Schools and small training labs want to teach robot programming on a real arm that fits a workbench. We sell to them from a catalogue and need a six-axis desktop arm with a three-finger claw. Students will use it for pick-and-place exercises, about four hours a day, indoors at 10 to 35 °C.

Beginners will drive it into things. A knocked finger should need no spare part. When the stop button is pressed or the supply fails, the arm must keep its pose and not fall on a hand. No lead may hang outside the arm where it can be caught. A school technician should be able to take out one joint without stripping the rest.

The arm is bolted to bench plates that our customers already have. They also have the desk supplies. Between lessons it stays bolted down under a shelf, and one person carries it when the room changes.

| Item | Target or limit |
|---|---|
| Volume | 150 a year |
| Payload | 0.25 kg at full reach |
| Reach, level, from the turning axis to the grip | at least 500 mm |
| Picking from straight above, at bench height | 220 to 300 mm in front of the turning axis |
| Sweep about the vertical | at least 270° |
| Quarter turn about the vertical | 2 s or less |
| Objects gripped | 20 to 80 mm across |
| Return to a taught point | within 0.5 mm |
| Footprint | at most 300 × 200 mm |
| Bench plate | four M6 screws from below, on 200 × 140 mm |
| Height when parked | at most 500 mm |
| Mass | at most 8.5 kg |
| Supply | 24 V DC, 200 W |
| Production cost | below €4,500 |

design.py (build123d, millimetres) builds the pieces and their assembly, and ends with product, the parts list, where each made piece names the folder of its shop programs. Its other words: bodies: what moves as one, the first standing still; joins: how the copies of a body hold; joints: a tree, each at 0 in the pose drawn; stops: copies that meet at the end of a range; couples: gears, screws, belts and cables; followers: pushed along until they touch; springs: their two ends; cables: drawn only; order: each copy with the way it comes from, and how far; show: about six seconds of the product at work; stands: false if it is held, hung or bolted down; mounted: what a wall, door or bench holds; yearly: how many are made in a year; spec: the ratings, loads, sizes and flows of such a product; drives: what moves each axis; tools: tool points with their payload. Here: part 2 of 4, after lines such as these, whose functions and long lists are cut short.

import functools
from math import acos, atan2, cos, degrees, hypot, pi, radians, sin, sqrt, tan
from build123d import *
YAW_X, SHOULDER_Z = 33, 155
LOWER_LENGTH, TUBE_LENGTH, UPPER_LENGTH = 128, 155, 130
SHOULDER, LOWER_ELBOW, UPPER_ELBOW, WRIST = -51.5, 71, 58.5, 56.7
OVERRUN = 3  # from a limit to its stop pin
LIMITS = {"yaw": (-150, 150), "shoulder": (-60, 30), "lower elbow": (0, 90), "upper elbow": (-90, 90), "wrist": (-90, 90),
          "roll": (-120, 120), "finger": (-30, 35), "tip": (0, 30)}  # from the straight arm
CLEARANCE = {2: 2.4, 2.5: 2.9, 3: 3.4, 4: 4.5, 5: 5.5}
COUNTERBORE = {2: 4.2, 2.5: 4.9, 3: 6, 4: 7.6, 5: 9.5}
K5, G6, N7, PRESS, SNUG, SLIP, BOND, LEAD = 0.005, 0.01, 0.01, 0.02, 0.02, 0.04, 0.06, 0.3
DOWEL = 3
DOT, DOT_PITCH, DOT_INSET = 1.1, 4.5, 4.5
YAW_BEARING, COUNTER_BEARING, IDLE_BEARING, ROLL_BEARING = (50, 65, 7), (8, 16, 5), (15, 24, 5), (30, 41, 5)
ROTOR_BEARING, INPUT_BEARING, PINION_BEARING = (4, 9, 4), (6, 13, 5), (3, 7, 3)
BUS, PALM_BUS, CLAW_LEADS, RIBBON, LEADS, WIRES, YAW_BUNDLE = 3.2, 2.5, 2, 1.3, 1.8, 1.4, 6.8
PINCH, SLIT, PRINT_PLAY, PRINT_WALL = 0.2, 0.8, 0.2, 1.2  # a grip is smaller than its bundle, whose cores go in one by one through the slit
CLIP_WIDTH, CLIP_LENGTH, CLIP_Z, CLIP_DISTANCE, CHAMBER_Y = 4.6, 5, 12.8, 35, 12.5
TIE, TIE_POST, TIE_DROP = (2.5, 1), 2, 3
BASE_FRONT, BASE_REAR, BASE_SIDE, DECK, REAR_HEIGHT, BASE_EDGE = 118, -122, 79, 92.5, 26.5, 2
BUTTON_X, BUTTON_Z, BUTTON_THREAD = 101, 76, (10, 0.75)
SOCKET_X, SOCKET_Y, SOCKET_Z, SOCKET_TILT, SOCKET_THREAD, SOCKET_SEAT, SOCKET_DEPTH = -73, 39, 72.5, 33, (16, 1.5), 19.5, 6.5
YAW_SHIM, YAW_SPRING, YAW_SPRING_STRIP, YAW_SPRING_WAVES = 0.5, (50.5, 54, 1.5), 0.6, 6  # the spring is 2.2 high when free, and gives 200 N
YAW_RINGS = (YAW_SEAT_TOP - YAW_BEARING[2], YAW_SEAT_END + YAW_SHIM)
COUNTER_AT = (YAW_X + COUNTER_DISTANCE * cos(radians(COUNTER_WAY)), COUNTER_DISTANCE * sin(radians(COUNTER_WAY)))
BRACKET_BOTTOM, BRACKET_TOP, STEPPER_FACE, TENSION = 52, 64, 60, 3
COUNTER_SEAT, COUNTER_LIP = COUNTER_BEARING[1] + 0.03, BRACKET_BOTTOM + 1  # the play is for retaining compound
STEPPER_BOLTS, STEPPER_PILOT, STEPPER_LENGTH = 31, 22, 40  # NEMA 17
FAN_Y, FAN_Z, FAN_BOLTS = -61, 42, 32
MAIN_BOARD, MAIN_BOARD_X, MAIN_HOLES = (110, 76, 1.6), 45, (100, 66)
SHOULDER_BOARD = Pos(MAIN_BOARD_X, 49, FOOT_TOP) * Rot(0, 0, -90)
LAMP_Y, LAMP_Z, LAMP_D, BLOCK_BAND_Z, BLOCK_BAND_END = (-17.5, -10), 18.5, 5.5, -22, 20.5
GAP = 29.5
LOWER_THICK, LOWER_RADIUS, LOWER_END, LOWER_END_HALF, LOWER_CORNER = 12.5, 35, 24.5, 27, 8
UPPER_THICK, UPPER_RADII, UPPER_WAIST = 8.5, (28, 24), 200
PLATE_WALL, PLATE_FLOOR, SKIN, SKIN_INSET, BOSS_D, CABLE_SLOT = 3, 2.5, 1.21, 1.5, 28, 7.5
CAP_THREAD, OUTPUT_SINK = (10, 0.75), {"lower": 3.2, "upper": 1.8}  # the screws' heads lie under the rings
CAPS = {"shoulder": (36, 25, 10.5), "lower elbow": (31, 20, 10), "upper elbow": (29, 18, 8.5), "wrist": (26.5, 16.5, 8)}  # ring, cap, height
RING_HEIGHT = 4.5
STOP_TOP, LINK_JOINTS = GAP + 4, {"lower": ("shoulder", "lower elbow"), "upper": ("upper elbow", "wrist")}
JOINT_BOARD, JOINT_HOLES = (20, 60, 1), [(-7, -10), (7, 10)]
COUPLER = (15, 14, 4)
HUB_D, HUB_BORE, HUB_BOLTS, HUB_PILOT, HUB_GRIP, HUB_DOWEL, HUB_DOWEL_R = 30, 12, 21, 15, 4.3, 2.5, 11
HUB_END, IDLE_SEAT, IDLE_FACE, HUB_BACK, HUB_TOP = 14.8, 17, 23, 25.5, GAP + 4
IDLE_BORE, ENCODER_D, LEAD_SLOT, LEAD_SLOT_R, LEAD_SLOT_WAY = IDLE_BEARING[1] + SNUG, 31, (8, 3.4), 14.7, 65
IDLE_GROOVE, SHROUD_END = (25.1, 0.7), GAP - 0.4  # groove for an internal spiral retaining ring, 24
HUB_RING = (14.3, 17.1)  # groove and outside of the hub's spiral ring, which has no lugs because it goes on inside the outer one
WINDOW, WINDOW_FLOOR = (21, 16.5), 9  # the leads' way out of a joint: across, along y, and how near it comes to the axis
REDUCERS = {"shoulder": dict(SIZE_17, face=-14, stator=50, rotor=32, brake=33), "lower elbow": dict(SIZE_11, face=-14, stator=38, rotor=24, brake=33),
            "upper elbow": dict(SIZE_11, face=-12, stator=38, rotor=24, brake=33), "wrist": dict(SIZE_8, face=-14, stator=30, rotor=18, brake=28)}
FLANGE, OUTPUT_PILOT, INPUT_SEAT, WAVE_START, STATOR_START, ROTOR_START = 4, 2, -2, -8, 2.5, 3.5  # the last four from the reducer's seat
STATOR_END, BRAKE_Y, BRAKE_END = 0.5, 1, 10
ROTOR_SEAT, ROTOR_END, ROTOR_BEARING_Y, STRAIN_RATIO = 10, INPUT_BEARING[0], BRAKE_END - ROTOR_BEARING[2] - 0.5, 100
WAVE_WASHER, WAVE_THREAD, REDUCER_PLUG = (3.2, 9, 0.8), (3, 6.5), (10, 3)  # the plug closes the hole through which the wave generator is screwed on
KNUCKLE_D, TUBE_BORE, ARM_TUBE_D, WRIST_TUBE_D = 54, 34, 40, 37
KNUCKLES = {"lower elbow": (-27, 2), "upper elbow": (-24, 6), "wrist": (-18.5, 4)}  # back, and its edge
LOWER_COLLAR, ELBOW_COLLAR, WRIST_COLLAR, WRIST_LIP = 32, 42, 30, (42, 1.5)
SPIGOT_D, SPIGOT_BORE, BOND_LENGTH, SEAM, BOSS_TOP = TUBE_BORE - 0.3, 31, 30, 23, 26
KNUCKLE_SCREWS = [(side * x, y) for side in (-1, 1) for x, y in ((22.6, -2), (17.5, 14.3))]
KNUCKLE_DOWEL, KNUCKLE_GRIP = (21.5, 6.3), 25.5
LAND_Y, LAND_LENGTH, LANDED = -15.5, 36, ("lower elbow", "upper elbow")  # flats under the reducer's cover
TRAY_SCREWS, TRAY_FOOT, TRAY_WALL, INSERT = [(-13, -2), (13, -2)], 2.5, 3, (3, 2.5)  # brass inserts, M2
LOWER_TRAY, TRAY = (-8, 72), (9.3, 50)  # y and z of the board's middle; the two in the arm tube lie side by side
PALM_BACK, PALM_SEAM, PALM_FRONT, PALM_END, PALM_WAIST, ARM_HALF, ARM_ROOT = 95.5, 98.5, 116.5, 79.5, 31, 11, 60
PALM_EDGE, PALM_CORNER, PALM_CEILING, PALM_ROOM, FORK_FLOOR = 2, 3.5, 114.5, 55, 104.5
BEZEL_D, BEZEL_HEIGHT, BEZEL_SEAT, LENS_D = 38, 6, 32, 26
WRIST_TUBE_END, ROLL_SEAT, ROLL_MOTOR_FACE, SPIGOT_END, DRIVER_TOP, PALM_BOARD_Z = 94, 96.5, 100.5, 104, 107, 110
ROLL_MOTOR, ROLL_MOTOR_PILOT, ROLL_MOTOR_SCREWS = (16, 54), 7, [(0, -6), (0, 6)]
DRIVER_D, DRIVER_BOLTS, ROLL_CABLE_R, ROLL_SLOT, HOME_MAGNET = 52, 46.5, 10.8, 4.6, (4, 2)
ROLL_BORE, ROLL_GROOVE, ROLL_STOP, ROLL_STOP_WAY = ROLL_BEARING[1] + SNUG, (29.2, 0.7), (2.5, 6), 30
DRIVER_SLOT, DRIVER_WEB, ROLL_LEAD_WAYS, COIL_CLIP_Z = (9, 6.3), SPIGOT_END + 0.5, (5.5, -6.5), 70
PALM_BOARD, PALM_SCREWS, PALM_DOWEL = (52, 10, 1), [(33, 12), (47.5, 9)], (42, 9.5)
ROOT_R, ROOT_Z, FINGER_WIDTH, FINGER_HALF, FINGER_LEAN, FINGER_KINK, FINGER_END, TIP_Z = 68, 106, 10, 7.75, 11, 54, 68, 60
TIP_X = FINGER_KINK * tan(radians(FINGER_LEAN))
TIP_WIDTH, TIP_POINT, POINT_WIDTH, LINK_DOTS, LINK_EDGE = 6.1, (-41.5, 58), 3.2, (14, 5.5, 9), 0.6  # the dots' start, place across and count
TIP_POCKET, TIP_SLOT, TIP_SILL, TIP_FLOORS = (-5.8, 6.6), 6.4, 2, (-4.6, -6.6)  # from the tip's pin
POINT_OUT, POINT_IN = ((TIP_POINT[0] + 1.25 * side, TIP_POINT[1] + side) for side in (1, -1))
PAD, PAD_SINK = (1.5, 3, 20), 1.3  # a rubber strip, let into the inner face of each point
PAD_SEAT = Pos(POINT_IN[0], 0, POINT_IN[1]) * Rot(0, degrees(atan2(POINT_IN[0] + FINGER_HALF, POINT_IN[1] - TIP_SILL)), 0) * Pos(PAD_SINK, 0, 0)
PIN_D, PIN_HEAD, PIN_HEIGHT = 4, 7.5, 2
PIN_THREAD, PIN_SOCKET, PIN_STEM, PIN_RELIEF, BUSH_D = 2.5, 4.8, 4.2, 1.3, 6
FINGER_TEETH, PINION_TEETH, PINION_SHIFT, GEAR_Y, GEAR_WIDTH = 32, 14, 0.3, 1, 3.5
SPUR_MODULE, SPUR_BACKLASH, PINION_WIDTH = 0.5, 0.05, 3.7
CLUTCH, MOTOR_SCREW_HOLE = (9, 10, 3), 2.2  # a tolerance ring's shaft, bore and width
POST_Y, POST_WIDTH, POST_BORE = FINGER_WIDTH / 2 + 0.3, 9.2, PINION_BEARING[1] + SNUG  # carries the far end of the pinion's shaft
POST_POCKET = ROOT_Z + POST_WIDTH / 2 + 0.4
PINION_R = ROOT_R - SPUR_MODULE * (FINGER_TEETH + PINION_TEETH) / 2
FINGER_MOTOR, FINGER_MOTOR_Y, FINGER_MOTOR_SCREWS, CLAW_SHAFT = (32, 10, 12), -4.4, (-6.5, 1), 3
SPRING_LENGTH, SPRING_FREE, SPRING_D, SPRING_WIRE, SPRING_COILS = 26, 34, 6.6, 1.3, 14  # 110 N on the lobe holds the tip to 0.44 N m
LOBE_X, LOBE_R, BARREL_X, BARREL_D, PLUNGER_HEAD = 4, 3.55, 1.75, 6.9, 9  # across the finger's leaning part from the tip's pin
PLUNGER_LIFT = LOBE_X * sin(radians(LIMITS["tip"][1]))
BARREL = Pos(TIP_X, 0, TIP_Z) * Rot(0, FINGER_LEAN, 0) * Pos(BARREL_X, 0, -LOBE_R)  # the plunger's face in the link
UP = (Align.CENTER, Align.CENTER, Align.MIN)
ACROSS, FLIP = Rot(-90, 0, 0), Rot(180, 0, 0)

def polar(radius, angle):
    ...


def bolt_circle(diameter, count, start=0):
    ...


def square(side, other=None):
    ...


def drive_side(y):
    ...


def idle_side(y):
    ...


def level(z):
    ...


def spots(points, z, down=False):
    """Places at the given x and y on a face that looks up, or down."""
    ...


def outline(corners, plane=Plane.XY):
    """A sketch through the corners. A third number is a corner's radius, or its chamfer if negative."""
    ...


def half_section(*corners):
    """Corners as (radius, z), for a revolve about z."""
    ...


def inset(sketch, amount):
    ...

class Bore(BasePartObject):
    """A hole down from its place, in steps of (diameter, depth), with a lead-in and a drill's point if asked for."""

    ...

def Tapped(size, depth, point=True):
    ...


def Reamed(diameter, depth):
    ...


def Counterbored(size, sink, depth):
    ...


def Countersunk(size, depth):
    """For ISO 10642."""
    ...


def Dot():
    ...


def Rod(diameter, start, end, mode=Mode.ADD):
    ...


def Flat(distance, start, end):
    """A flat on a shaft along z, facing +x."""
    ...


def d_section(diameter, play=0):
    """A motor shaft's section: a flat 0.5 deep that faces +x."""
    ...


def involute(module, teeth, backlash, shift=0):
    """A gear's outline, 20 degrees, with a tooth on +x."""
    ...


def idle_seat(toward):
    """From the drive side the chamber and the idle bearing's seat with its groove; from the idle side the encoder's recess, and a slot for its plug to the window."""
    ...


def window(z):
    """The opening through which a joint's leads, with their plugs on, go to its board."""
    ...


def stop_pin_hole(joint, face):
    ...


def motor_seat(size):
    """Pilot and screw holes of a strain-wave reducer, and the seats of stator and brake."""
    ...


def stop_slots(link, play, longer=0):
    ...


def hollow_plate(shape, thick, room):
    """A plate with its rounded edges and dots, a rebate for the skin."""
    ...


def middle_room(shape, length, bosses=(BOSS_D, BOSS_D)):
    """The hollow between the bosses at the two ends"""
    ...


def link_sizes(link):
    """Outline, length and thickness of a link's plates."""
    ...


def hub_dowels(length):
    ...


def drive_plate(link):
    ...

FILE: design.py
def idle_plate(link):
    shape, length, thick = link_sizes(link)
    deep = thick - PLATE_FLOOR
    with BuildPart() as plate:
        add(hollow_plate(shape, thick, middle_room(shape, length)))
        # at both ends: pilot, dowel hole and screw holes of a hub, the bus's slot, the stop pin's groove and the thread for the cap
        with Locations(*spots([(0, 0), (0, length)], SKIN, down=True)):
            Bore((HUB_PILOT, HUB_GRIP - SKIN), (HUB_BORE + 1.5, deep - SKIN), (CAP_THREAD[0], thick), lead=LEAD)
        with Locations(*spots(hub_dowels(length), SKIN, down=True)):
            Reamed(HUB_DOWEL + 0.03, 3.8)
        with Locations((0, 0, thick), (0, length, thick)), PolarLocations(HUB_BOLTS / 2, 4, 45):
            Counterbored(2.5, thick - HUB_GRIP, thick)
        with Locations((0, length / 2, 0)):
            Box(CABLE_SLOT, length, deep, align=UP, mode=Mode.SUBTRACT)
        extrude(stop_slots(link, 0.5), STOP_TOP - GAP + 0.5, mode=Mode.SUBTRACT)
    return plate.part


def drive_skin(link):
    shape, length, _ = link_sizes(link)
    with BuildPart() as skin:
        with BuildSketch():
            add(inset(shape, SKIN_INSET + 0.2))
            for y, joint in zip((0, length), LINK_JOINTS[link]):
                with Locations((0, y)):
                    Circle(REDUCERS[joint]["body"] / 2 + 0.75, mode=Mode.SUBTRACT)
        extrude(amount=SKIN)
    return skin.part


def idle_skin(link):
    """The hubs clamp it. It goes on before its plate, and carries the coupler of the bus."""
    shape, length, _ = link_sizes(link)
    with BuildPart() as skin:
        with BuildSketch():
            add(inset(shape, SKIN_INSET + 0.2))
            with Locations((0, 0), (0, length)):
                Circle(HUB_PILOT / 2 + 0.25, mode=Mode.SUBTRACT)
                with PolarLocations(HUB_BOLTS / 2, 4, 45):
                    Circle(CLEARANCE[2.5] / 2, mode=Mode.SUBTRACT)
            with Locations(*hub_dowels(length)):
                Circle(CLEARANCE[HUB_DOWEL] / 2, mode=Mode.SUBTRACT)
            add(stop_slots(link, 1, 0.5), mode=Mode.SUBTRACT)
        extrude(amount=SKIN)
    return skin.part


def make_lower_drive_plate():
    return drive_plate("lower")


def make_lower_idle_plate():
    return idle_plate("lower")


def make_upper_drive_plate():
    return drive_plate("upper")


def make_upper_idle_plate():
    return idle_plate("upper")


def make_lower_drive_skin():
    return drive_skin("lower")


def make_lower_idle_skin():
    return idle_skin("lower")


def make_upper_drive_skin():
    return drive_skin("upper")


def make_upper_idle_skin():
    return idle_skin("upper")


def make_pivot_ring(joint):
    ring, cap, _ = (size / 2 for size in CAPS[joint])
    with BuildPart() as part:
        revolve(half_section((CAP_THREAD[0] / 2 + 0.2, 0), (ring, 0), (ring, RING_HEIGHT - 1, 1.5), (cap + 1.5, RING_HEIGHT - 1), (cap + 1.5, RING_HEIGHT, -0.4),
                             (CAP_THREAD[0] / 2 + 0.2, RING_HEIGHT)), Axis.Z)
    return part.part


def make_pivot_cap(joint):
    _, cap, height = CAPS[joint]
    thread = CAP_THREAD[0] / 2
    with BuildPart() as part:
        revolve(half_section((0, -2.4), (thread, -2.4, -0.6), (thread, RING_HEIGHT - 2), (thread - 0.6, RING_HEIGHT - 2), (thread - 0.6, RING_HEIGHT),
                             (cap / 2, RING_HEIGHT), (cap / 2, height, 1.5), (0, height)), Axis.Z)
    return part.part


# Insides of the pitch joints

def make_idle_hub():
    """The bus leaves through the notch in its pilot, which the dowel opposite turns toward the plate's slot."""
    bore, seat, pilot = HUB_BORE / 2, (IDLE_BEARING[0] - G6) / 2, (HUB_PILOT - SLIP) / 2
    shoulder, groove, near, far = IDLE_SEAT + IDLE_BEARING[2], HUB_RING[0] / 2, IDLE_SEAT - 1.05, IDLE_SEAT + 0.05  # groove for DIN 471, 15
    with BuildPart() as hub:
        revolve(half_section((bore, HUB_END, 0.9), (seat, HUB_END, -LEAD), (seat, near), (groove, near), (groove, far), (seat, far),
                             (seat, shoulder), (8.7, shoulder), (8.7, HUB_BACK), (HUB_D / 2, HUB_BACK), (HUB_D / 2, GAP), (pilot, GAP),
                             (pilot, HUB_TOP, -LEAD), (bore, HUB_TOP, 0.9)), Axis.Z)
        with Locations((0, 0, GAP + SKIN)):
            Box(CABLE_SLOT, HUB_D, HUB_TOP - GAP, align=(Align.CENTER, Align.MAX, Align.MIN), mode=Mode.SUBTRACT)
        with Locations((0, 0, GAP)):
            with PolarLocations(HUB_BOLTS / 2, 4, 45):
                Bore((2.5, GAP - HUB_BACK))
            with Locations((0, HUB_DOWEL_R)):
                Bore((HUB_DOWEL - PRESS, GAP - HUB_BACK), lead=LEAD)
    return hub.part


def rotor_shaft(face):
    """It runs in two bearings, one in the reducer and one in the brake; flats drive the wave generator and the brake's disc.
    A screw in its end clamps the wave generator and the first bearing's inner ring against its shoulder."""
    end, seat, journal, tail = (ROTOR_END - G6) / 2, (ROTOR_SEAT - BOND) / 2, (ROTOR_BEARING[0] - G6) / 2, (ROTOR_END - SLIP) / 2
    first, shoulder, collar, last = face + WAVE_START + 0.3, face + INPUT_SEAT + INPUT_BEARING[2], STATOR_END - 0.5, ROTOR_BEARING_Y
    with BuildPart() as shaft:
        revolve(half_section((0, first), (end, first, -LEAD), (end, shoulder), (3.7, shoulder), (3.7, face + ROTOR_START), (seat, face + ROTOR_START, -LEAD),
                             (seat, collar), (6, collar), (6, STATOR_END), (tail, STATOR_END), (tail, last - 0.4), (tail - 0.4, last), (journal, last),
                             (journal, last + ROTOR_BEARING[2], -LEAD), (0, last + ROTOR_BEARING[2])), Axis.Z)
        Flat(tail - 0.5, first, face + INPUT_SEAT - 0.5)
        Flat(tail - 0.5, STATOR_END, last)
        with Locations(*spots([(0, 0)], first, down=True)):
            Tapped(*WAVE_THREAD)
    return shaft.part


def make_rotor_shaft():
    return rotor_shaft(REDUCERS["shoulder"]["face"])


def make_short_rotor_shaft():
    return rotor_shaft(REDUCERS["upper elbow"]["face"])


def flange_side(size):
    return size["square"] + 2 * size["screw"] + 2


def knuckle_section(joint):
    (back, edge), radius, boss = KNUCKLES[joint], KNUCKLE_D / 2, (SPIGOT_BORE - SLIP) / 2
    return half_section((0, back), (radius, back, edge), (radius, SEAM), (boss, SEAM), (boss, BOSS_TOP, -0.5), (0, BOSS_TOP))


def reducer_pocket(size, wall=0):
    with BuildSketch(drive_side(size["face"])) as pocket:
        side = flange_side(size) + 0.5 + 2 * wall
        RectangleRounded(side, side, size["screw"] + 1.25 + wall)
    return pocket.sketch


def knuckle_body(joint, play=0):
    """Where the side walls of the reducer's pocket would run out into the round skin as knife edges, they end in flats on which the cover stands."""
    with BuildPart() as body:
        revolve(knuckle_section(joint), Axis.Z)
        if joint in LANDED:
            with BuildSketch(drive_side(LAND_Y)):
                Rectangle(KNUCKLE_D, LAND_LENGTH - 2 * play)
            extrude(amount=KNUCKLE_D / 2, mode=Mode.SUBTRACT)
    return body.part


def knuckle(joint):
    """The housing of a joint. With drive and board it comes off its tube on four screws"""
    size, back, radius = REDUCERS[joint], KNUCKLES[joint][0], KNUCKLE_D / 2
    with BuildPart() as part:
        add(knuckle_body(joint))
        extrude(reducer_pocket(size), radius, mode=Mode.SUBTRACT)
        motor_seat(size)
        idle_seat(1)
        stop_pin_hole(joint, radius)
        extrude(window(BOSS_TOP), WINDOW_FLOOR - BOSS_TOP, mode=Mode.SUBTRACT)
        with Locations(*spots(TRAY_SCREWS, BOSS_TOP)):
            Tapped(2, 4.3)
        with Locations(*spots([KNUCKLE_DOWEL], SEAM)):
            Reamed(DOWEL + 0.03, 4.5)
        with Locations(*spots(KNUCKLE_SCREWS, back, down=True)):
            Counterbored(2.5, SEAM - back - KNUCKLE_GRIP, SEAM - back)
    return part.part


def make_lower_knuckle():
    return knuckle("lower elbow")


def make_elbow_knuckle():
    return knuckle("upper elbow")


def make_wrist_knuckle():
    return knuckle("wrist")


def reducer_cover(joint):
    """It carries the walls of the knuckle's pocket on to the drive plate, and closes in round the reducer."""
    size, end = REDUCERS[joint], 0.5 - GAP
    body, depth = size["body"] / 2, size["face"] - end

    def hood(wall):
        with BuildPart() as part:
            extrude(reducer_pocket(size, wall), depth)
            rim = body + wall * sqrt(2)
            revolve(outline([(0, end), (rim, end), (rim + depth, size["face"]), (0, size["face"])]), Axis.Y, mode=Mode.INTERSECT)
        return part.part

    with BuildPart() as cover:
        add(hood(PRINT_WALL))
        add(hood(0), mode=Mode.SUBTRACT)
        with Locations(drive_side(end)):
            Bore((size["body"] + 4 * PRINT_PLAY, 1))
        add(knuckle_body(joint, PRINT_PLAY), mode=Mode.SUBTRACT)
    return cover.part


def make_lower_reducer_cover():
    return reducer_cover("lower elbow")


def make_elbow_reducer_cover():
    return reducer_cover("upper elbow")


def make_wrist_reducer_cover():
    return reducer_cover("wrist")


def make_encoder_shroud():
    """Centred on the encoder's head, it closes the recess and makes a labyrinth with hub and skin."""
    bore = (ENCODER_D + PRINT_PLAY) / 2
    with BuildPart() as shroud:
        with BuildSketch(idle_side(SHROUD_END)):
            Circle(bore + PRINT_WALL)
            Circle(bore, mode=Mode.SUBTRACT)
        extrude(amount=BRAKE_END - SHROUD_END)
        Rod(KNUCKLE_D, -SEAM, SEAM, Mode.SUBTRACT)
    return shroud.part


def make_bus_clip():
    """It holds the bus on each side of a pitch joint: standing on the window's wall, or lying on the idle skin."""
    with BuildPart() as clip:
        with BuildSketch():
            with Locations((0, -CLIP_WIDTH / 2)):
                RectangleRounded(CLIP_WIDTH, CLIP_WIDTH / 2 + WINDOW[1] - CHAMBER_Y, 0.5, align=(Align.CENTER, Align.MIN))
            Circle((BUS - PINCH) / 2, mode=Mode.SUBTRACT)
            Rectangle(SLIT, CLIP_WIDTH, align=(Align.CENTER, Align.MAX), mode=Mode.SUBTRACT)
        extrude(amount=CLIP_LENGTH / 2, both=True)
    return clip.part


def tube_sleeve(collar, edge, lip=None, point=True):
    """Bonded into a tube. Its bore takes the knuckle's pilot and its collar the screws."""
    radius, start = KNUCKLE_D / 2, collar + (lip[1] if lip else 0)
    mouth = [(lip[0] / 2, collar), (lip[0] / 2, start, 1)] if lip else []
    with BuildPart() as sleeve:
        revolve(half_section((SPIGOT_BORE / 2, SEAM, -0.5), (radius, SEAM), (radius, collar, edge), *mouth, (SPIGOT_D / 2, start),
                             (SPIGOT_D / 2, start + BOND_LENGTH, -LEAD), (SPIGOT_BORE / 2, start + BOND_LENGTH, -0.5)), Axis.Z)
        with Locations(*spots(KNUCKLE_SCREWS, SEAM, down=True)):
            Tapped(2.5, 5.3, point)
        with Locations(*spots([KNUCKLE_DOWEL], SEAM, down=True)):
            Reamed(DOWEL - PRESS, 4)
    return sleeve.part


def make_lower_sleeve():
    return tube_sleeve(LOWER_COLLAR, 4)


def make_elbow_sleeve():
    return tube_sleeve(ELBOW_COLLAR, 3)


def make_wrist_sleeve():
    """Its collar is thin, so the screws' holes end flat"""
    return tube_sleeve(WRIST_COLLAR, 1.5, WRIST_LIP, point=False)


def tray_board(y, z):
    """The place of a board on its tray."""
    return idle_side(y).location * Pos(0, -z)


def board_tray(y, z):
    """A foot on the knuckle's pilot, and a wall that reaches into the tube, hollowed where it passes the roll motor."""
    radius = SPIGOT_BORE / 2 - 0.4
    with BuildPart() as tray:
        with BuildSketch(level(BOSS_TOP)):
            Circle(radius)
            RectangleRounded(WINDOW[0], 2 * radius, 4.9, align=(Align.CENTER, Align.MIN), mode=Mode.SUBTRACT)
            with Locations((0, TRAY[0])):
                Rectangle(2 * radius, radius, align=(Align.CENTER, Align.MIN), mode=Mode.SUBTRACT)
            with Locations(*TRAY_SCREWS):
                Circle(CLEARANCE[2] / 2, mode=Mode.SUBTRACT)
        extrude(amount=TRAY_FOOT)
        with BuildSketch(level(BOSS_TOP)):
            Circle(radius)
            with Locations((0, y)):
                Rectangle(2 * radius, TRAY_WALL, align=(Align.CENTER, Align.MAX), mode=Mode.INTERSECT)
            if y > 0:
                Circle(ROLL_MOTOR[0] / 2 + 0.3, mode=Mode.SUBTRACT)
        extrude(amount=z + JOINT_BOARD[1] / 2 - BOSS_TOP)
        with Locations(*[tray_board(y, z) * Pos(hole) for hole in JOINT_HOLES]):
            Bore((INSERT[0], TRAY_WALL))
    return tray.part


def make_lower_board_tray():
    return board_tray(*LOWER_TRAY)


def make_board_tray():
    return board_tray(*TRAY)


# Claw

ARMS = [Rot(0, 0, 120 * k) for k in range(3)]


def round_palm(*points):
    return [tuple((arm * Pos(x, y)).position)[:2] for arm in ARMS for x, y in points]


def roll_stops():
    """Two pins in the driver, one on each side of the leads; they meet the ends of the spigot's slot."""
    return [polar(ROLL_CABLE_R, side * ROLL_STOP_WAY) for side in (1, -1)]


def make_roll_spigot():
    """Its collar ends the tube. The leads swing round in a slot of its end wall, whose one spoke carries the motor and the home magnet."""
    seat, start, shoulder = (ROLL_BEARING[0] - SNUG) / 2, WRIST_TUBE_END - BOND_LENGTH, ROLL_SEAT + ROLL_BEARING[2]
    groove, rim, collar, neck = ROLL_GROOVE[0] / 2, shoulder + ROLL_GROOVE[1], WRIST_TUBE_D / 2, ROLL_CABLE_R + ROLL_SLOT / 2 + 0.1
    swing = LIMITS["roll"][1] + OVERRUN + ROLL_STOP_WAY - degrees((ROLL_SLOT - ROLL_STOP[0]) / 2 / ROLL_CABLE_R)
    with BuildPart() as spigot:
        revolve(half_section((SPIGOT_BORE / 2, start, -0.5), (SPIGOT_D / 2, start, -LEAD), (SPIGOT_D / 2, WRIST_TUBE_END), (collar, WRIST_TUBE_END), (collar, ROLL_SEAT - 0.5),
                             (seat + 1.6, ROLL_SEAT - 0.5), (seat + 1.6, ROLL_SEAT), (seat, ROLL_SEAT), (seat, shoulder), (groove, shoulder), (groove, rim), (seat, rim),
                             (seat, SPIGOT_END, -LEAD), (0, SPIGOT_END), (0, ROLL_MOTOR_FACE), (neck, ROLL_MOTOR_FACE), (neck, ROLL_SEAT - 1),
                             (SPIGOT_BORE / 2, ROLL_SEAT - 3.5)), Axis.Z)
        with Locations((0, 0, SPIGOT_END)):
            Bore((ROLL_MOTOR_PILOT, 4))
            with Locations(*ROLL_MOTOR_SCREWS):
                Countersunk(2, 4)
            with Locations((ROLL_CABLE_R, 0)):
                Bore((HOME_MAGNET[0] + 0.1, HOME_MAGNET[1]))
        with BuildSketch(level(SPIGOT_END)):
            SlotArc(CenterArc((0, 0), ROLL_CABLE_R, 180 - swing, 2 * swing, mode=Mode.PRIVATE), ROLL_SLOT)
        extrude(amount=-4, mode=Mode.SUBTRACT)
    return spigot.part


def make_roll_driver():
    """Clamps the roll bearing and takes the gearmotor's shaft. The leads pass its slot, where a grommet grips them."""
    face = ROLL_SEAT + ROLL_BEARING[2]
    with BuildPart() as driver:
        Rod(DRIVER_D, face, DRIVER_TOP)
        with Locations(*spots(bolt_circle(DRIVER_BOLTS, 3, 30), DRIVER_TOP)):
            Cylinder(2.5, PALM_BOARD_Z - DRIVER_TOP, align=UP)
        Rod(37.5, face, DRIVER_WEB, Mode.SUBTRACT)
        Rod(6.4, face + 1, DRIVER_TOP)
        with BuildSketch(level(face)):
            with Locations((ROLL_CABLE_R, 0)):
                SlotOverall(*DRIVER_SLOT)
        extrude(amount=DRIVER_TOP - face, mode=Mode.SUBTRACT)
        extrude(level(face) * d_section(CLAW_SHAFT), DRIVER_TOP - face, mode=Mode.SUBTRACT)
        with Locations(*spots(roll_stops(), DRIVER_TOP)):
            Bore((ROLL_STOP[0] - PRESS, DRIVER_TOP - face))
        with Locations(*spots(bolt_circle(DRIVER_BOLTS, 3, 90), DRIVER_TOP)):
            Bore((CLEARANCE[2], DRIVER_TOP - face))
        with Locations(*spots(bolt_circle(DRIVER_BOLTS, 3, 30), PALM_BOARD_Z)):
            Tapped(2, 4)
    return driver.part


def roll_leads():
    """Where the palm's bus and the roll motor's leads lie at each end of their coil."""
    return [(polar(ROLL_CABLE_R, angle), d) for angle, d in zip(ROLL_LEAD_WAYS, (PALM_BUS, CLAW_LEADS))]


def roll_grip(z):
    with BuildSketch(level(z)) as sketch:
        for place, d in roll_leads():
            with Locations(place):
                Circle((d - PINCH) / 2)
        with Locations((ROLL_CABLE_R - SLIT / 2, -0.2)):
            Rectangle(DRIVER_SLOT[0], SLIT, align=(Align.MIN, Align.CENTER))
    return sketch.sketch


def make_lead_grommet():
    """It grips the turning end of the coil, and its nose shields the leads from the spigot's slot"""
    (length, width), top, end = (size - PRINT_PLAY / 2 for size in DRIVER_SLOT), DRIVER_TOP + 0.8, ROLL_MOTOR_FACE - 0.3
    with BuildPart() as grommet:
        for size, turn, low, high in (((length + 1.6, width + 1.6), 0, DRIVER_TOP, top), ((length, width), 0, DRIVER_WEB, DRIVER_TOP),
                                      ((width, ROLL_SLOT - 0.6), 90, end, DRIVER_WEB)):
            with BuildSketch(level(low)), Locations((ROLL_CABLE_R, 0)):
                SlotOverall(*size, rotation=turn)
            extrude(amount=high - low)
        extrude(roll_grip(end), top - end, mode=Mode.SUBTRACT)
        with BuildSketch(level(top)), Locations((ROLL_CABLE_R - 0.4, 0)):  # room for the leads to bend
            RectangleRounded(4, 5.4, 1.5)
        extrude(amount=-1.8, mode=Mode.SUBTRACT)
    return grommet.part


def make_coil_clip():
    """Bonded on the roll motor, it grips the fixed end of the coil"""
    motor = ROLL_MOTOR[0] / 2
    with BuildPart() as clip:
        with BuildSketch(level(COIL_CLIP_Z)):
            Circle(motor + PRINT_WALL)
            Rectangle(2 * motor, 11, align=(Align.MIN, Align.CENTER), mode=Mode.INTERSECT)
            RectangleRounded(ROLL_CABLE_R + 2.2, DRIVER_SLOT[1], 1.5, align=(Align.MIN, Align.CENTER))
            Circle(motor, mode=Mode.SUBTRACT)
        extrude(amount=CLIP_LENGTH)
        extrude(roll_grip(COIL_CLIP_Z), CLIP_LENGTH, mode=Mode.SUBTRACT)
    return clip.part


def palm_outline():
    corners = round_palm((ARM_ROOT, -ARM_HALF), (PALM_END, -ARM_HALF), (PALM_END, ARM_HALF), (ARM_ROOT, ARM_HALF))
    with BuildSketch() as sketch:
        with BuildLine():
            for k in range(3):
                Polyline(*corners[4 * k:4 * k + 4])
                ThreePointArc(corners[4 * k + 3], polar(PALM_WAIST, 120 * k + 60), corners[(4 * k + 4) % 12])
        make_face()
        fillet([v for v in sketch.vertices() if hypot(v.X, v.Y) < ROOT_R], 30)
        fillet([v for v in sketch.vertices() if hypot(v.X, v.Y) > PALM_END], PALM_CORNER)
    return sketch.sketch


def finger_motor_screws():
    return [(PINION_R + x, FINGER_MOTOR_Y) for x in FINGER_MOTOR_SCREWS]


def bearing_posts(z, play=0):
    """The posts of the pinions' bearings from above; with play, their pockets in the palm, which open into its rooms."""
    with BuildSketch(level(z)) as sketch:
        with Locations(*ARMS), Locations((PINION_R, POST_Y + PINION_BEARING[2] + play)):
            RectangleRounded(POST_WIDTH + 2 * play, PINION_BEARING[2] + 8 * play, 1.7 if play else 1.2, align=(Align.CENTER, Align.MAX))
    return sketch.sketch


def make_palm_back():
    face, pad = ROLL_SEAT + ROLL_BEARING[2], ROOT_Z - FINGER_MOTOR[2] / 2
    with BuildPart() as back:
        extrude(level(PALM_BACK) * palm_outline(), PALM_SEAM - PALM_BACK)
        fillet(back.faces().sort_by(Axis.Z)[0].edges(), PALM_EDGE)
        Rod(DRIVER_D, PALM_SEAM, face)
        with BuildSketch(level(PALM_SEAM)):
            with Locations(*ARMS), Locations((PINION_R - 3, FINGER_MOTOR_Y)):
                RectangleRounded(13, 8.5, 2)
        extrude(amount=pad - PALM_SEAM)
        extrude(bearing_posts(PALM_SEAM), ROOT_Z + POST_WIDTH / 2 - PALM_SEAM)
        with Locations(*[arm * Pos(PINION_R, 0, ROOT_Z) * idle_side(POST_Y + PINION_BEARING[2]).location for arm in ARMS]):
            Bore((POST_BORE, PINION_BEARING[2]), lead=LEAD)
        with Locations((0, 0, face)):
            Bore((ROLL_BORE, ROLL_BEARING[2]), (WRIST_TUBE_D + 1, face), lead=LEAD)
            with Locations(*bolt_circle(DRIVER_BOLTS, 3, 90)):
                Tapped(2, 3.6)
        with BuildSketch(level(PALM_SEAM)):
            with Locations(*ARMS), Locations((ROOT_R, 0)):
                RectangleRounded(13, FINGER_WIDTH + 0.4, 1.7)
        extrude(amount=-1.5, mode=Mode.SUBTRACT)
        with Locations(*spots(round_palm(*finger_motor_screws()), PALM_BACK, down=True)):
            Bore((COUNTERBORE[2], 2.1), (MOTOR_SCREW_HOLE, pad - PALM_BACK))
        with Locations(*spots(round_palm(*PALM_SCREWS), PALM_BACK, down=True)):
            Bore((CLEARANCE[2.5], PALM_SEAM - PALM_BACK))
        with Locations(*spots(round_palm(PALM_DOWEL)[:2], PALM_SEAM)):
            Bore((DOWEL + 0.03, PALM_SEAM - PALM_BACK), lead=LEAD)
    return back.part


def make_palm():
    slot, motor_end = FINGER_WIDTH / 2 + 0.1, PINION_R + 4.5
    near = FINGER_MOTOR_Y - FINGER_MOTOR[1] / 2 - 0.3
    with BuildPart() as palm:
        extrude(level(PALM_SEAM) * palm_outline(), PALM_FRONT - PALM_SEAM)
        chamfer(palm.faces().sort_by(Axis.Z)[-1].edges(), 0.6)
        # room for board, gearmotors and gears
        Rod(PALM_ROOM, PALM_SEAM, PALM_CEILING, Mode.SUBTRACT)
        room = outline([(20, near), (motor_end, near, 2.5), (motor_end, -slot), (PALM_END - 1.5, -slot, 1.7), (PALM_END - 1.5, slot, 1.7), (20, slot)], level(PALM_SEAM))
        extrude([(arm * room).face() for arm in ARMS], PALM_CEILING - PALM_SEAM, mode=Mode.SUBTRACT)
        extrude(bearing_posts(PALM_SEAM, 0.4), POST_POCKET - PALM_SEAM, mode=Mode.SUBTRACT)
        # each fork is open at its end and a little inward, for the finger's travel
        with BuildSketch(level(PALM_FRONT)):
            with Locations(*ARMS), Locations((PINION_R - 1.5, 0)):
                RectangleRounded(30, 2 * slot, 1.7, align=(Align.MIN, Align.CENTER))
        extrude(amount=FORK_FLOOR - PALM_FRONT, mode=Mode.SUBTRACT)
        with Locations((0, 0, PALM_FRONT)):
            Bore((BEZEL_SEAT, 3), lead=LEAD)
        with Locations(*[arm * drive_side(-ARM_HALF).location * Pos(ROOT_R, ROOT_Z) for arm in ARMS]):
            Bore((PIN_D, 2 * ARM_HALF), lead=LEAD)
        with Locations(*spots(round_palm(*PALM_SCREWS), PALM_SEAM, down=True)):
            Tapped(2.5, 6)
        with Locations(*spots(round_palm(PALM_DOWEL)[:2], PALM_SEAM, down=True)):
            Reamed(DOWEL - PRESS, 5.2)
    return palm.part


def make_bezel():
    seat, lens = (BEZEL_SEAT - BOND) / 2, LENS_D / 2
    with BuildPart() as bezel:
        revolve(half_section((lens + 1.5, -2), (seat, -2, -LEAD), (seat, 0), (BEZEL_D / 2, 0), (BEZEL_D / 2, BEZEL_HEIGHT, 2.5), (lens, BEZEL_HEIGHT, -0.4),
                             (lens, BEZEL_HEIGHT - 1.5), (lens + 1.5, BEZEL_HEIGHT - 1.5)), Axis.Z)
    return bezel.part


def make_lens():
    radius = LENS_D / 2 - 0.05
    with BuildPart() as lens:
        revolve(half_section((0, -3.5), (radius + 1.4, -3.5), (radius + 1.4, -1.5), (radius, -1.5), (radius, 0, -LEAD), (0, 0)), Axis.Z)
    return lens.part


def on_finger(along, out):
    """A point of the finger's leaning part, from its root."""
    return along * sin(radians(FINGER_LEAN)) + out * cos(radians(FINGER_LEAN)), along * cos(radians(FINGER_LEAN)) - out * sin(radians(FINGER_LEAN))

def make_finger_link():
    half, bend = FINGER_HALF, FINGER_HALF * tan(radians(FINGER_LEAN / 2))
    with BuildPart() as link:
        extrude(outline([(*on_finger(-6.5, -5.3), 5), (*on_finger(-6.5, half), 7), (TIP_X + half, FINGER_KINK - bend, 8), (TIP_X + half, FINGER_END),
                         (TIP_X - half, FINGER_END), (TIP_X - half, FINGER_KINK + bend, 8), on_finger(12, -half), (*on_finger(8.3, -4.3), 3.4)], Plane.XZ),
                FINGER_WIDTH / 2, both=True)
        chamfer([e for e in link.edges() if abs(e.center().Y) > FINGER_WIDTH / 2 - 0.1], LINK_EDGE)
        start, across, count = LINK_DOTS
        dots = [on_finger(start + k * DOT_PITCH, across) for k in range(count)]
        with Locations(*[Pos(x, side * FINGER_WIDTH / 2, z) * Rot(-90 * side, 0, 0) for x, z in dots for side in (-1, 1)]):
            Dot()
        # a step with a hub for the gear, the bush's hole, the tip's pocket with its sill, and the barrel for plunger and spring
        with Locations(idle_side(FINGER_WIDTH / 2)):
            Bore((20.4, FINGER_WIDTH / 2 - GEAR_Y))
        revolve(outline([(0, GEAR_Y), (CLUTCH[0] / 2, GEAR_Y), (CLUTCH[0] / 2, FINGER_WIDTH / 2, -LINK_EDGE), (0, FINGER_WIDTH / 2)]), Axis.Y)
        with Locations(idle_side(FINGER_WIDTH / 2)):
            Bore((BUSH_D - PRESS, FINGER_WIDTH), lead=LEAD)
        with Locations(idle_side(FINGER_WIDTH / 2) * Pos(TIP_X, -TIP_Z)):
            Bore((PIN_D, FINGER_WIDTH), lead=LEAD)
        for floor, corner in zip(TIP_FLOORS, (1.7, 2.5)):
            with BuildSketch(level(FINGER_END)):
                with Locations((TIP_X + TIP_POCKET[0], 0)):
                    RectangleRounded(TIP_POCKET[1] - TIP_POCKET[0], TIP_SLOT, corner, align=(Align.MIN, Align.CENTER))
            extrude(amount=TIP_Z + floor - FINGER_END, mode=Mode.SUBTRACT)
        with Locations((TIP_X - half, 0, TIP_Z + TIP_SILL)):
            Box(10, TIP_SLOT, FINGER_END, align=UP, mode=Mode.SUBTRACT)
        with Locations(BARREL * Pos(0, 0, 14)):
            Bore((BARREL_D, 14 + PLUNGER_HEAD + SPRING_LENGTH))
    return link.part


def tip_outline():
    """Its shoulder rests on the link's sill. The round lobe beside its pin bears on the plunger through the whole travel."""
    travel = LIMITS["tip"][1]
    half, middle = travel / 2 + OVERRUN, FINGER_LEAN - travel / 2
    lobe = Vector(polar(LOBE_X, -FINGER_LEAN)) + Vector(polar(LOBE_R / cos(radians(half)), -90 - middle))
    heel, toe = lobe + Vector(polar(7.7, 180 - middle - half)), lobe + Vector(polar(1.4, half - middle))
    return outline([(heel.X, heel.Y, 2), (lobe.X, lobe.Y, LOBE_R), (toe.X, toe.Y), (toe.X, 0, 4), (1.8, 8, 8), (*POINT_OUT, 0.8), POINT_IN,
                    (-FINGER_HALF, TIP_SILL), (heel.X, TIP_SILL, 1.7)])


def tip_taper():
    """Half the tip's width at two heights, between which it tapers."""
    return (TIP_WIDTH / 2, 8), (POINT_WIDTH / 2, TIP_POINT[1] + 2)


def make_finger_tip():
    (wide, start), (narrow, end), seat = *tip_taper(), PAD[2] + 0.8
    with BuildPart() as tip:
        extrude(Plane.XZ * tip_outline(), wide, both=True)
        extrude(outline([(-wide - 1, -6), (wide + 1, -6), (wide + 1, start), (wide, start), (narrow, end), (-narrow, end), (-wide, start), (-wide - 1, start)], Plane.YZ),
                50, both=True, mode=Mode.INTERSECT)
        extrude(PAD_SEAT * outline([(-3, 2), (0, 2), (0, -seat, 1.7), (-3, -seat - 3)], Plane.XZ), wide, both=True, mode=Mode.SUBTRACT)
        with Locations(drive_side(-TIP_WIDTH / 2)):
            Bore((PIN_D + 0.03, TIP_WIDTH), lead=LEAD)
    return tip.part


def make_tip_plunger():
    """Its stem guides the spring, and comes down on the barrel's floor at the end of the tip's travel."""
    head, stem, end = (BARREL_D - 0.1) / 2, SPRING_D / 2 - SPRING_WIRE - 0.1, PLUNGER_LIFT - PLUNGER_HEAD - SPRING_LENGTH
    with BuildPart() as plunger:
        revolve(half_section((0, 0), (head, 0, -LEAD), (head, -PLUNGER_HEAD, -LEAD), (stem, -PLUNGER_HEAD), (stem, end, -0.5), (0, end)), Axis.Z)
    return plunger.part


def make_finger_gear():
    """It drives the link through a tolerance ring, which slips at the gearmotor's peak torque and so saves the worm when a finger is knocked."""
    with BuildPart() as gear:
        extrude(involute(SPUR_MODULE, FINGER_TEETH, SPUR_BACKLASH, -PINION_SHIFT), GEAR_WIDTH)
        with Locations(*spots([(0, 0)], 0, down=True)):
            Bore((CLUTCH[1], GEAR_WIDTH), lead=LEAD)
    return gear.part


def make_finger_pinion():
    """The flat drives it; the bore has room for what hardening moves, which retaining compound fills."""
    with BuildPart() as pinion:
        extrude(involute(SPUR_MODULE, PINION_TEETH, SPUR_BACKLASH, PINION_SHIFT), PINION_WIDTH)
        extrude(d_section(CLAW_SHAFT, SLIP), PINION_WIDTH, mode=Mode.SUBTRACT)
    return pinion.part


def finger_pin(length):
    radius = (PIN_D - G6) / 2
    with BuildPart() as pin:
        revolve(half_section((0, PIN_HEIGHT), (PIN_HEAD / 2, PIN_HEIGHT, 0.8), (PIN_HEAD / 2, 0), (radius, 0), (radius, -length, -0.2), (0, -length)), Axis.Z)
        with Locations(*spots([(0, 0)], -length, down=True)):
            Tapped(PIN_THREAD, PIN_SOCKET)
    return pin.part


def make_root_pin():
    return finger_pin(2 * ARM_HALF)


def make_tip_pin():
    return finger_pin(FINGER_WIDTH)


def make_pin_cap():
    """Screwed into a pin by its rim."""
    stem, neck = PIN_THREAD / 2, PIN_THREAD / 2 - 0.3
    with BuildPart() as cap:
        revolve(half_section((0, PIN_HEIGHT), (PIN_HEAD / 2, PIN_HEIGHT, 0.8), (PIN_HEAD / 2, 0), (neck, 0), (neck, -PIN_RELIEF), (stem, -PIN_RELIEF),
                             (stem, -PIN_STEM, -LEAD), (0, -PIN_STEM)), Axis.Z)
    return cap.part


def make_tip_spring():
    return ring(SPRING_D - 2 * SPRING_WIRE, SPRING_D, 0, SPRING_LENGTH)


# Circuit boards

def make_main_board():
    with BuildPart() as board:
        with BuildSketch():
            RectangleRounded(*MAIN_BOARD[:2], 3)
            with Locations(*square(*MAIN_HOLES)):
                Circle(1.6, mode=Mode.SUBTRACT)
        extrude(amount=MAIN_BOARD[2])
    return board.part


def make_joint_board():
    with BuildPart() as board:
        with BuildSketch():
            RectangleRounded(*JOINT_BOARD[:2], 1)
            with Locations(*JOINT_HOLES):
                Circle(1.15, mode=Mode.SUBTRACT)
        extrude(amount=JOINT_BOARD[2])
    return board.part


def make_palm_board():
    outside, hole, thick = PALM_BOARD
    with BuildPart() as board:
        with BuildSketch():
            Circle(outside / 2)
            with Locations((ROLL_CABLE_R, 0)):
                Circle(hole / 2, mode=Mode.SUBTRACT)
            with Locations(*bolt_circle(DRIVER_BOLTS, 3, 30)):
                Circle(1.1, mode=Mode.SUBTRACT)
        extrude(amount=thick)
    return board.part


# Bought pieces, to their catalogue sizes

def ring(bore, outside, start, end):
    with BuildPart() as part:
        Rod(outside, start, end)
        Rod(bore, start, end, Mode.SUBTRACT)
    return part.part


@functools.cache
def screw(size, length, head="cap"):
    """ISO 4762, ISO 7380 ("button") or ISO 10642 ("sunk")."""
    across, high = {2: 3.8, 2.5: 4.5, 3: 5.5, 4: 7, 5: 8.5}[size] / 2, 0.56 * size
    heads = {"cap": [(size / 2, 0), (across, 0), (across, size, -size / 12), (0, size)],
             "button": [(size / 2, 0), (across + 0.1, 0), (across + 0.1, 0.3), (0.7 * size, 0.8 * high), (0.4 * size, high), (0, high)],
             "sunk": [(size / 2, -0.62 * size), (1.12 * size, 0), (0, 0)]}
    with BuildPart() as part:
        revolve(half_section((0, -length), (size / 2, -length, -0.12 * size), *heads[head]), Axis.Z)
        with BuildSketch(level(heads[head][-1][1])):
            RegularPolygon((0.4 if head == "cap" else 0.3) * size, 6, major_radius=False)
        extrude(amount=-0.45 * size, mode=Mode.SUBTRACT)
    return part.part


def set_screw():
    with BuildPart() as part:
        revolve(half_section((0, -4), (1.5, -4, -0.35), (1.5, 0), (0, 0)), Axis.Z)
    return part.part


@functools.cache
def dowel(diameter, length):
    with BuildPart() as part:
        revolve(half_section((0, 0), (diameter / 2, 0, -diameter / 10), (diameter / 2, length, -diameter / 10), (0, length)), Axis.Z)
    return part.part


@functools.cache
def bearing(size, outer):
    bore, outside, width = size
    split, ridge = (bore + 0.32 * (outside - bore)) / 2, (outside - bore) / 16
    race = lambda r: [(r, width / 2 - ridge), (r - ridge, width / 2), (r, width / 2 + ridge)]
    with BuildPart() as part:
        if outer:
            revolve(half_section((split + 0.03, 0), *race(split + 0.03), (split + 0.03, width), (outside / 2, width, -0.3), (outside / 2, 0, -0.3)), Axis.Z)
        else:
            revolve(half_section((bore / 2, 0, -0.2), (split, 0), *race(split), (split, width), (bore / 2, width, -0.2)), Axis.Z)
    return part.part


def circlip(groove, outside, thick=1):
    with BuildPart() as part:
        add(ring(groove, outside, 0, thick))
        Box(outside, 2, 2, align=(Align.MIN, Align.CENTER, Align.MIN), mode=Mode.SUBTRACT)
    return part.part


def wave_spring():
    bore, outside, high = YAW_SPRING
    low, top = -0.2, high - YAW_SPRING_STRIP
    under = [(-14, low), (-10.5, low), (-2, top), (2, top), (10.5, low), (14, low)]
    wave = outline(under + [(y, z + YAW_SPRING_STRIP) for y, z in under[::-1]], Plane.YZ.offset(outside / 2))
    with BuildPart() as part:
        for k in range(YAW_SPRING_WAVES):
            extrude(Rot(0, 0, 360 * k / YAW_SPRING_WAVES) * wave, -6)
        add(ring(bore, outside, low, high), mode=Mode.INTERSECT)
    return part.part


def cable_tie():
    """Drawn tight round leads and post, and cut off."""
    (width, thick), inside = TIE, YAW_BUNDLE + TIE_POST
    with BuildPart() as part:
        with Locations((-TIE_POST / 2, 0, 0)):
            Rod(inside + 2 * thick, 0, width)
            with Locations((0, -inside / 2, 0)):
                Box(4, 3.5, width, align=(Align.CENTER, Align.MAX, Align.MIN))
            Rod(inside, 0, width, Mode.SUBTRACT)
    return part.part


def reducer_plug():
    with BuildPart() as part:
        Rod(REDUCER_PLUG[0] + 2 * PRESS, 0.2, 0.2 + REDUCER_PLUG[1])
    return part.part


def reducer_housing(size):
    """Circular spline and outer ring of the crossed roller bearing, with a square flange and the input bearing's seat. z runs from the flange's face."""
    bore, out, seat = size["output"] / 2 + 0.05, -size["length"], (INPUT_BEARING[1] - K5) / 2
    with BuildPart() as part:
        with BuildSketch():
            RectangleRounded(flange_side(size), flange_side(size), size["screw"] + 1)
            with Locations(*square(size["square"])):
                Circle(CLEARANCE[size["screw"]] / 2, mode=Mode.SUBTRACT)
        extrude(amount=-FLANGE)
        Rod(size["body"], out + OUTPUT_PILOT + 0.5, -FLANGE)
        Rod(size["pilot"] - SLIP, 0, STATOR_START - 0.5)
        Rod(INPUT_BEARING[1] + 4, 0, INPUT_SEAT + INPUT_BEARING[2])
        revolve(half_section((0, out), (bore, out), (bore, out + 3.45), (bore + 2.5, out + 6), (bore, out + 8.55), (bore, INPUT_SEAT - 0.6), (seat - 1, INPUT_SEAT - 0.6),
                             (seat - 1, INPUT_SEAT), (seat, INPUT_SEAT), (seat, ROTOR_START), (0, ROTOR_START)), Axis.Z, mode=Mode.SUBTRACT)
    return part.part


def reducer_output(size):
    """Output flange, inner ring of the crossed roller bearing, and flexspline."""
    rim, bore, out = size["output"] / 2 - SLIP / 2, REDUCER_PLUG[0] / 2, -size["length"]
    with BuildPart() as part:
        revolve(half_section((bore, out), (rim, out, -LEAD), (rim, out + 3.5), (rim + 2.5, out + 6), (rim, out + 8.5), (rim, INPUT_SEAT - 1),
                             (rim - 0.8, INPUT_SEAT - 1), (rim - 0.8, out + 10), (bore, out + 10)), Axis.Z)
        with Locations(*spots(bolt_circle(size["bolts"], 6), out, down=True)):
            Bore((size["bolt"], 7))
    return part.part


def wave_generator(size):
    """Its hub bears on the input bearing's inner ring."""
    with BuildPart() as part:
        Rod(size["output"] - 1.8, WAVE_START, INPUT_SEAT - 1)
        extrude(level(WAVE_START) * d_section(ROTOR_END), -WAVE_START, mode=Mode.SUBTRACT)
        add(ring(ROTOR_END, 7.6, INPUT_SEAT - 1, INPUT_SEAT))
    return part.part


def stator(joint):
    size = REDUCERS[joint]
    return ring(size["rotor"] + 1, size["stator"] - BOND, size["face"] + STATOR_START, STATOR_END)


def rotor(joint):
    size = REDUCERS[joint]
    return ring(ROTOR_SEAT, size["rotor"], size["face"] + ROTOR_START, STATOR_END - 0.5)


def brake_body(joint):
    outside, bore = (REDUCERS[joint]["brake"] - SNUG) / 2, (ROTOR_BEARING[1] - K5) / 2
    with BuildPart() as part:
        revolve(half_section((5, BRAKE_Y), (outside, BRAKE_Y), (outside, BRAKE_END, -0.5), (bore, BRAKE_END), (bore, ROTOR_BEARING_Y), (3.7, ROTOR_BEARING_Y),
                             (3.7, BRAKE_Y + 2.6), (outside - 3.3, BRAKE_Y + 2.6), (outside - 3.3, BRAKE_Y + 0.9), (5, BRAKE_Y + 0.9)), Axis.Z)
    return part.part


def brake_disc(joint):
    with BuildPart() as part:
        Rod(REDUCERS[joint]["brake"] - 7, BRAKE_Y + 1, BRAKE_Y + 2.5)
        extrude(d_section(ROTOR_END), BRAKE_END, mode=Mode.SUBTRACT)
    return part.part


def roll_motor():
    """The face is at z = 0 and the body above it."""
    with BuildPart() as part:
        Rod(ROLL_MOTOR[0], 0, ROLL_MOTOR[1])
        Rod(ROLL_MOTOR_PILOT - SLIP, -1.5, 0)
        Rod(CLAW_SHAFT + 0.06, -1.5, 8, Mode.SUBTRACT)
        with Locations(*spots(ROLL_MOTOR_SCREWS, 0, down=True)):
            Bore((2, 4))
    return part.part


def d_shaft(diameter, start, end, flat_to):
    """A motor's shaft, flat from its start."""
    with BuildPart() as part:
        Rod(diameter - PRESS, min(start, end), max(start, end))
        Flat(diameter / 2 - 0.51, min(start, flat_to), max(start, flat_to))
    return part.part


def finger_motor():
    """Worm gearbox, motor and encoder in line; the output shaft lies along y at the origin."""
    length, width, height = FINGER_MOTOR
    with BuildPart() as part:
        with BuildSketch():
            with Locations((4, FINGER_MOTOR_Y)):
                RectangleRounded(14, width, 1.5, align=(Align.MAX, Align.CENTER))
        extrude(amount=height / 2, both=True)
        with BuildSketch(Plane.YZ.offset(-10)):
            with Locations((FINGER_MOTOR_Y, 0)):
                Circle(height / 2)
                Rectangle(width, height, mode=Mode.INTERSECT)
        extrude(amount=14 - length)
        with Locations(idle_side(GEAR_Y)):
            Bore((3.06, 9))
        with Locations(*spots([(x, FINGER_MOTOR_Y) for x in FINGER_MOTOR_SCREWS], -height / 2, down=True)):
            Bore((2, 3.5))
    return part.part


def stepper():
    with BuildPart() as part:
        with BuildSketch() as face:
            Rectangle(42.3, 42.3)
            chamfer(face.vertices(), 4)
        extrude(amount=-STEPPER_LENGTH)
        Rod(34, -STEPPER_LENGTH - 10, -STEPPER_LENGTH)
        Rod(STEPPER_PILOT, 0, 2)
        Rod(5.06, -30, 2, Mode.SUBTRACT)
        with Locations(*square(STEPPER_BOLTS)):
            Bore((3, 5))
    return part.part


def small_pulley(diameter, teeth, start, width, bore, hub):
    """A flanged pulley for a belt from start up; the hub with its set screw lies at the height hub."""
    groove = 0.6 * pi * diameter / teeth
    with BuildPart() as part:
        with BuildSketch(level(start - 0.5)):
            Circle(diameter / 2)
            with PolarLocations(diameter / 2 - groove / 6, teeth):
                Circle(groove / 2, mode=Mode.SUBTRACT)
        extrude(amount=width + 1)
        Rod(diameter + 4, start - 1.5, start - 0.5)
        Rod(diameter + 4, start + width + 0.5, start + width + 1.5)
        Rod(16, hub - 4, hub + 4)
        Rod(bore, 0, DECK, Mode.SUBTRACT)
        with Locations(Pos(8, 0, hub) * Rot(0, 90, 0)):
            Bore((3, 8))
    return part.part


def belt_outline(first, second, distance):
    """Round a circle of the first radius at the origin and a smaller one on +x."""
    way = degrees(acos((first - second) / distance))
    (x, y), (u, v) = polar(first, way), polar(second, way)
    with BuildSketch() as sketch:
        with BuildLine():
            ThreePointArc((x, y), (-first, 0), (x, -y))
            Line((x, -y), (distance + u, -v))
            ThreePointArc((distance + u, -v), (distance + second, 0), (distance + u, v))
            Line((distance + u, v), (x, y))
        make_face()
    return sketch.sketch


def belt(first, second, distance, thick, width):
    with BuildPart() as part:
        for grow, mode in ((thick, Mode.ADD), (0, Mode.SUBTRACT)):
            extrude(belt_outline(first / 2 + grow, second / 2 + grow, distance), width, mode=mode)
    return part.part


def fan():
    with BuildPart() as part:
        with BuildSketch():
            RectangleRounded(40, 40, 3)
            Circle(19, mode=Mode.SUBTRACT)
            Circle(9)
            with PolarLocations(14, 7):
                Rectangle(11, 4, rotation=20)
        extrude(amount=10)
        with Locations(*spots(square(FAN_BOLTS), 10)):
            Countersunk(3, 10)
    return part.part


def coupler():
    with BuildPart() as part:
        Box(*COUPLER, align=UP)
    return part.part


def magnet():
    with BuildPart() as part:
        Rod(HOME_MAGNET[0], 0, HOME_MAGNET[1])
    return part.part


def grip_pad():
    with BuildPart() as part:
        Box(*PAD, align=(Align.MAX, Align.CENTER, Align.MAX))
    return part.part


def mesh(length, height):
    with BuildPart() as part:
        Box(length, height, 0.4, align=UP)
    return part.part


def connector():
    """M12 panel connector under its cap, with an M16 thread behind; its leads are potted in."""
    thread = SOCKET_THREAD[0] / 2
    with BuildPart() as part:
        revolve(half_section((0, -SOCKET_DEPTH), (thread, -SOCKET_DEPTH), (thread, 0), (9.3, 0), (9.3, 3), (7, 3), (7, 13), (10.5, 13), (10.5, 30, 1.5), (0, 30)), Axis.Z)
    return part.part


def stop_button():
    with BuildPart() as part:
        revolve(half_section((0, -18), (BUTTON_THREAD[0] / 2, -18), (BUTTON_THREAD[0] / 2, 0), (5.7, 0), (5.7, 1.5, 0.8), (0, 1.5)), Axis.Z)
    return part.part


def lamp():
    radius = (LAMP_D - BOND) / 2
    with BuildPart() as part:
        revolve(half_section((0, -2.5), (radius, -2.5), (radius, 0.5, 0.4), (0, 0.5)), Axis.Z)
    return part.part


# Places

TURRET = Pos(YAW_X, 0, 0)
BLOCK = TURRET * Pos(0, 0, SHOULDER_Z)
LOWER = BLOCK * Rot(0, SHOULDER, 0)
TUBE = LOWER * Pos(0, 0, LOWER_LENGTH) * Rot(0, LOWER_ELBOW, 0)
UPPER = TUBE * Pos(0, 0, TUBE_LENGTH) * Rot(0, UPPER_ELBOW, 0)
ELBOW = TUBE * Pos(0, 0, TUBE_LENGTH) * Rot(0, 180, 0)
HAND = UPPER * Pos(0, 0, UPPER_LENGTH) * Rot(0, WRIST, 0)
PALM = HAND * Rot(0, 0, 180)
BASE = Location()
NEAR, FAR = drive_side(-GAP).location, Plane((0, GAP, 0), (-1, 0, 0), (0, 1, 0)).location
HOUSINGS = [BLOCK, TUBE, ELBOW, HAND]  # the four pitch joints: what carries the drive,
HUBS = [LOWER, LOWER * Pos(0, 0, LOWER_LENGTH), UPPER, UPPER * Pos(0, 0, UPPER_LENGTH)]  # and what the plates are screwed to
CAP_SEATS = [[hub * side * Pos(0, 0, thick) for side in (NEAR, FAR)] for hub, thick in zip(HUBS, [LOWER_THICK] * 2 + [UPPER_THICK] * 2)]
STRAIN_DRIVES, KNUCKLE_PLACES = [housing * ACROSS for housing in HOUSINGS], HOUSINGS[1:]
SEATS, OUTPUTS = ([frame * ACROSS * Pos(0, 0, size["face"]) for frame, size in zip(frames, REDUCERS.values())] for frames in (HOUSINGS, HUBS))
IDLE_HUBS = [hub * Rot(0, 180 * (k % 2), 0) * ACROSS for k, hub in enumerate(HUBS)]
COUPLERS = [link * FAR * Pos(0, length / 2, SKIN) for link, length in ((LOWER, LOWER_LENGTH), (UPPER, UPPER_LENGTH))]
JOINT_BOARDS = [SHOULDER_BOARD, TUBE * tray_board(*LOWER_TRAY), ELBOW * tray_board(*TRAY), HAND * tray_board(*TRAY)]
YAW_BEARINGS = [TURRET * Pos(0, 0, z) for z in YAW_RINGS]
WINDOWS = [BLOCK * Rot(0, 180, 0), *KNUCKLE_PLACES]  # z leads out of each joint's window
BUS_CLIPS = [window * Pos(0, CHAMBER_Y, CLIP_Z + CLIP_LENGTH / 2) for window in WINDOWS]
BUS_CLIPS += [hub * Pos(0, GAP + SKIN + CLIP_WIDTH / 2, (-1) ** k * CLIP_DISTANCE) * Rot(0, 0, 90) for k, hub in enumerate(HUBS)]
COUNTER_BEARINGS = [Pos(*COUNTER_AT, z) for z in (COUNTER_LIP, BRACKET_TOP - COUNTER_BEARING[2])]
FINGERS = [PALM * arm * Pos(ROOT_R, 0, ROOT_Z) for arm in ARMS]
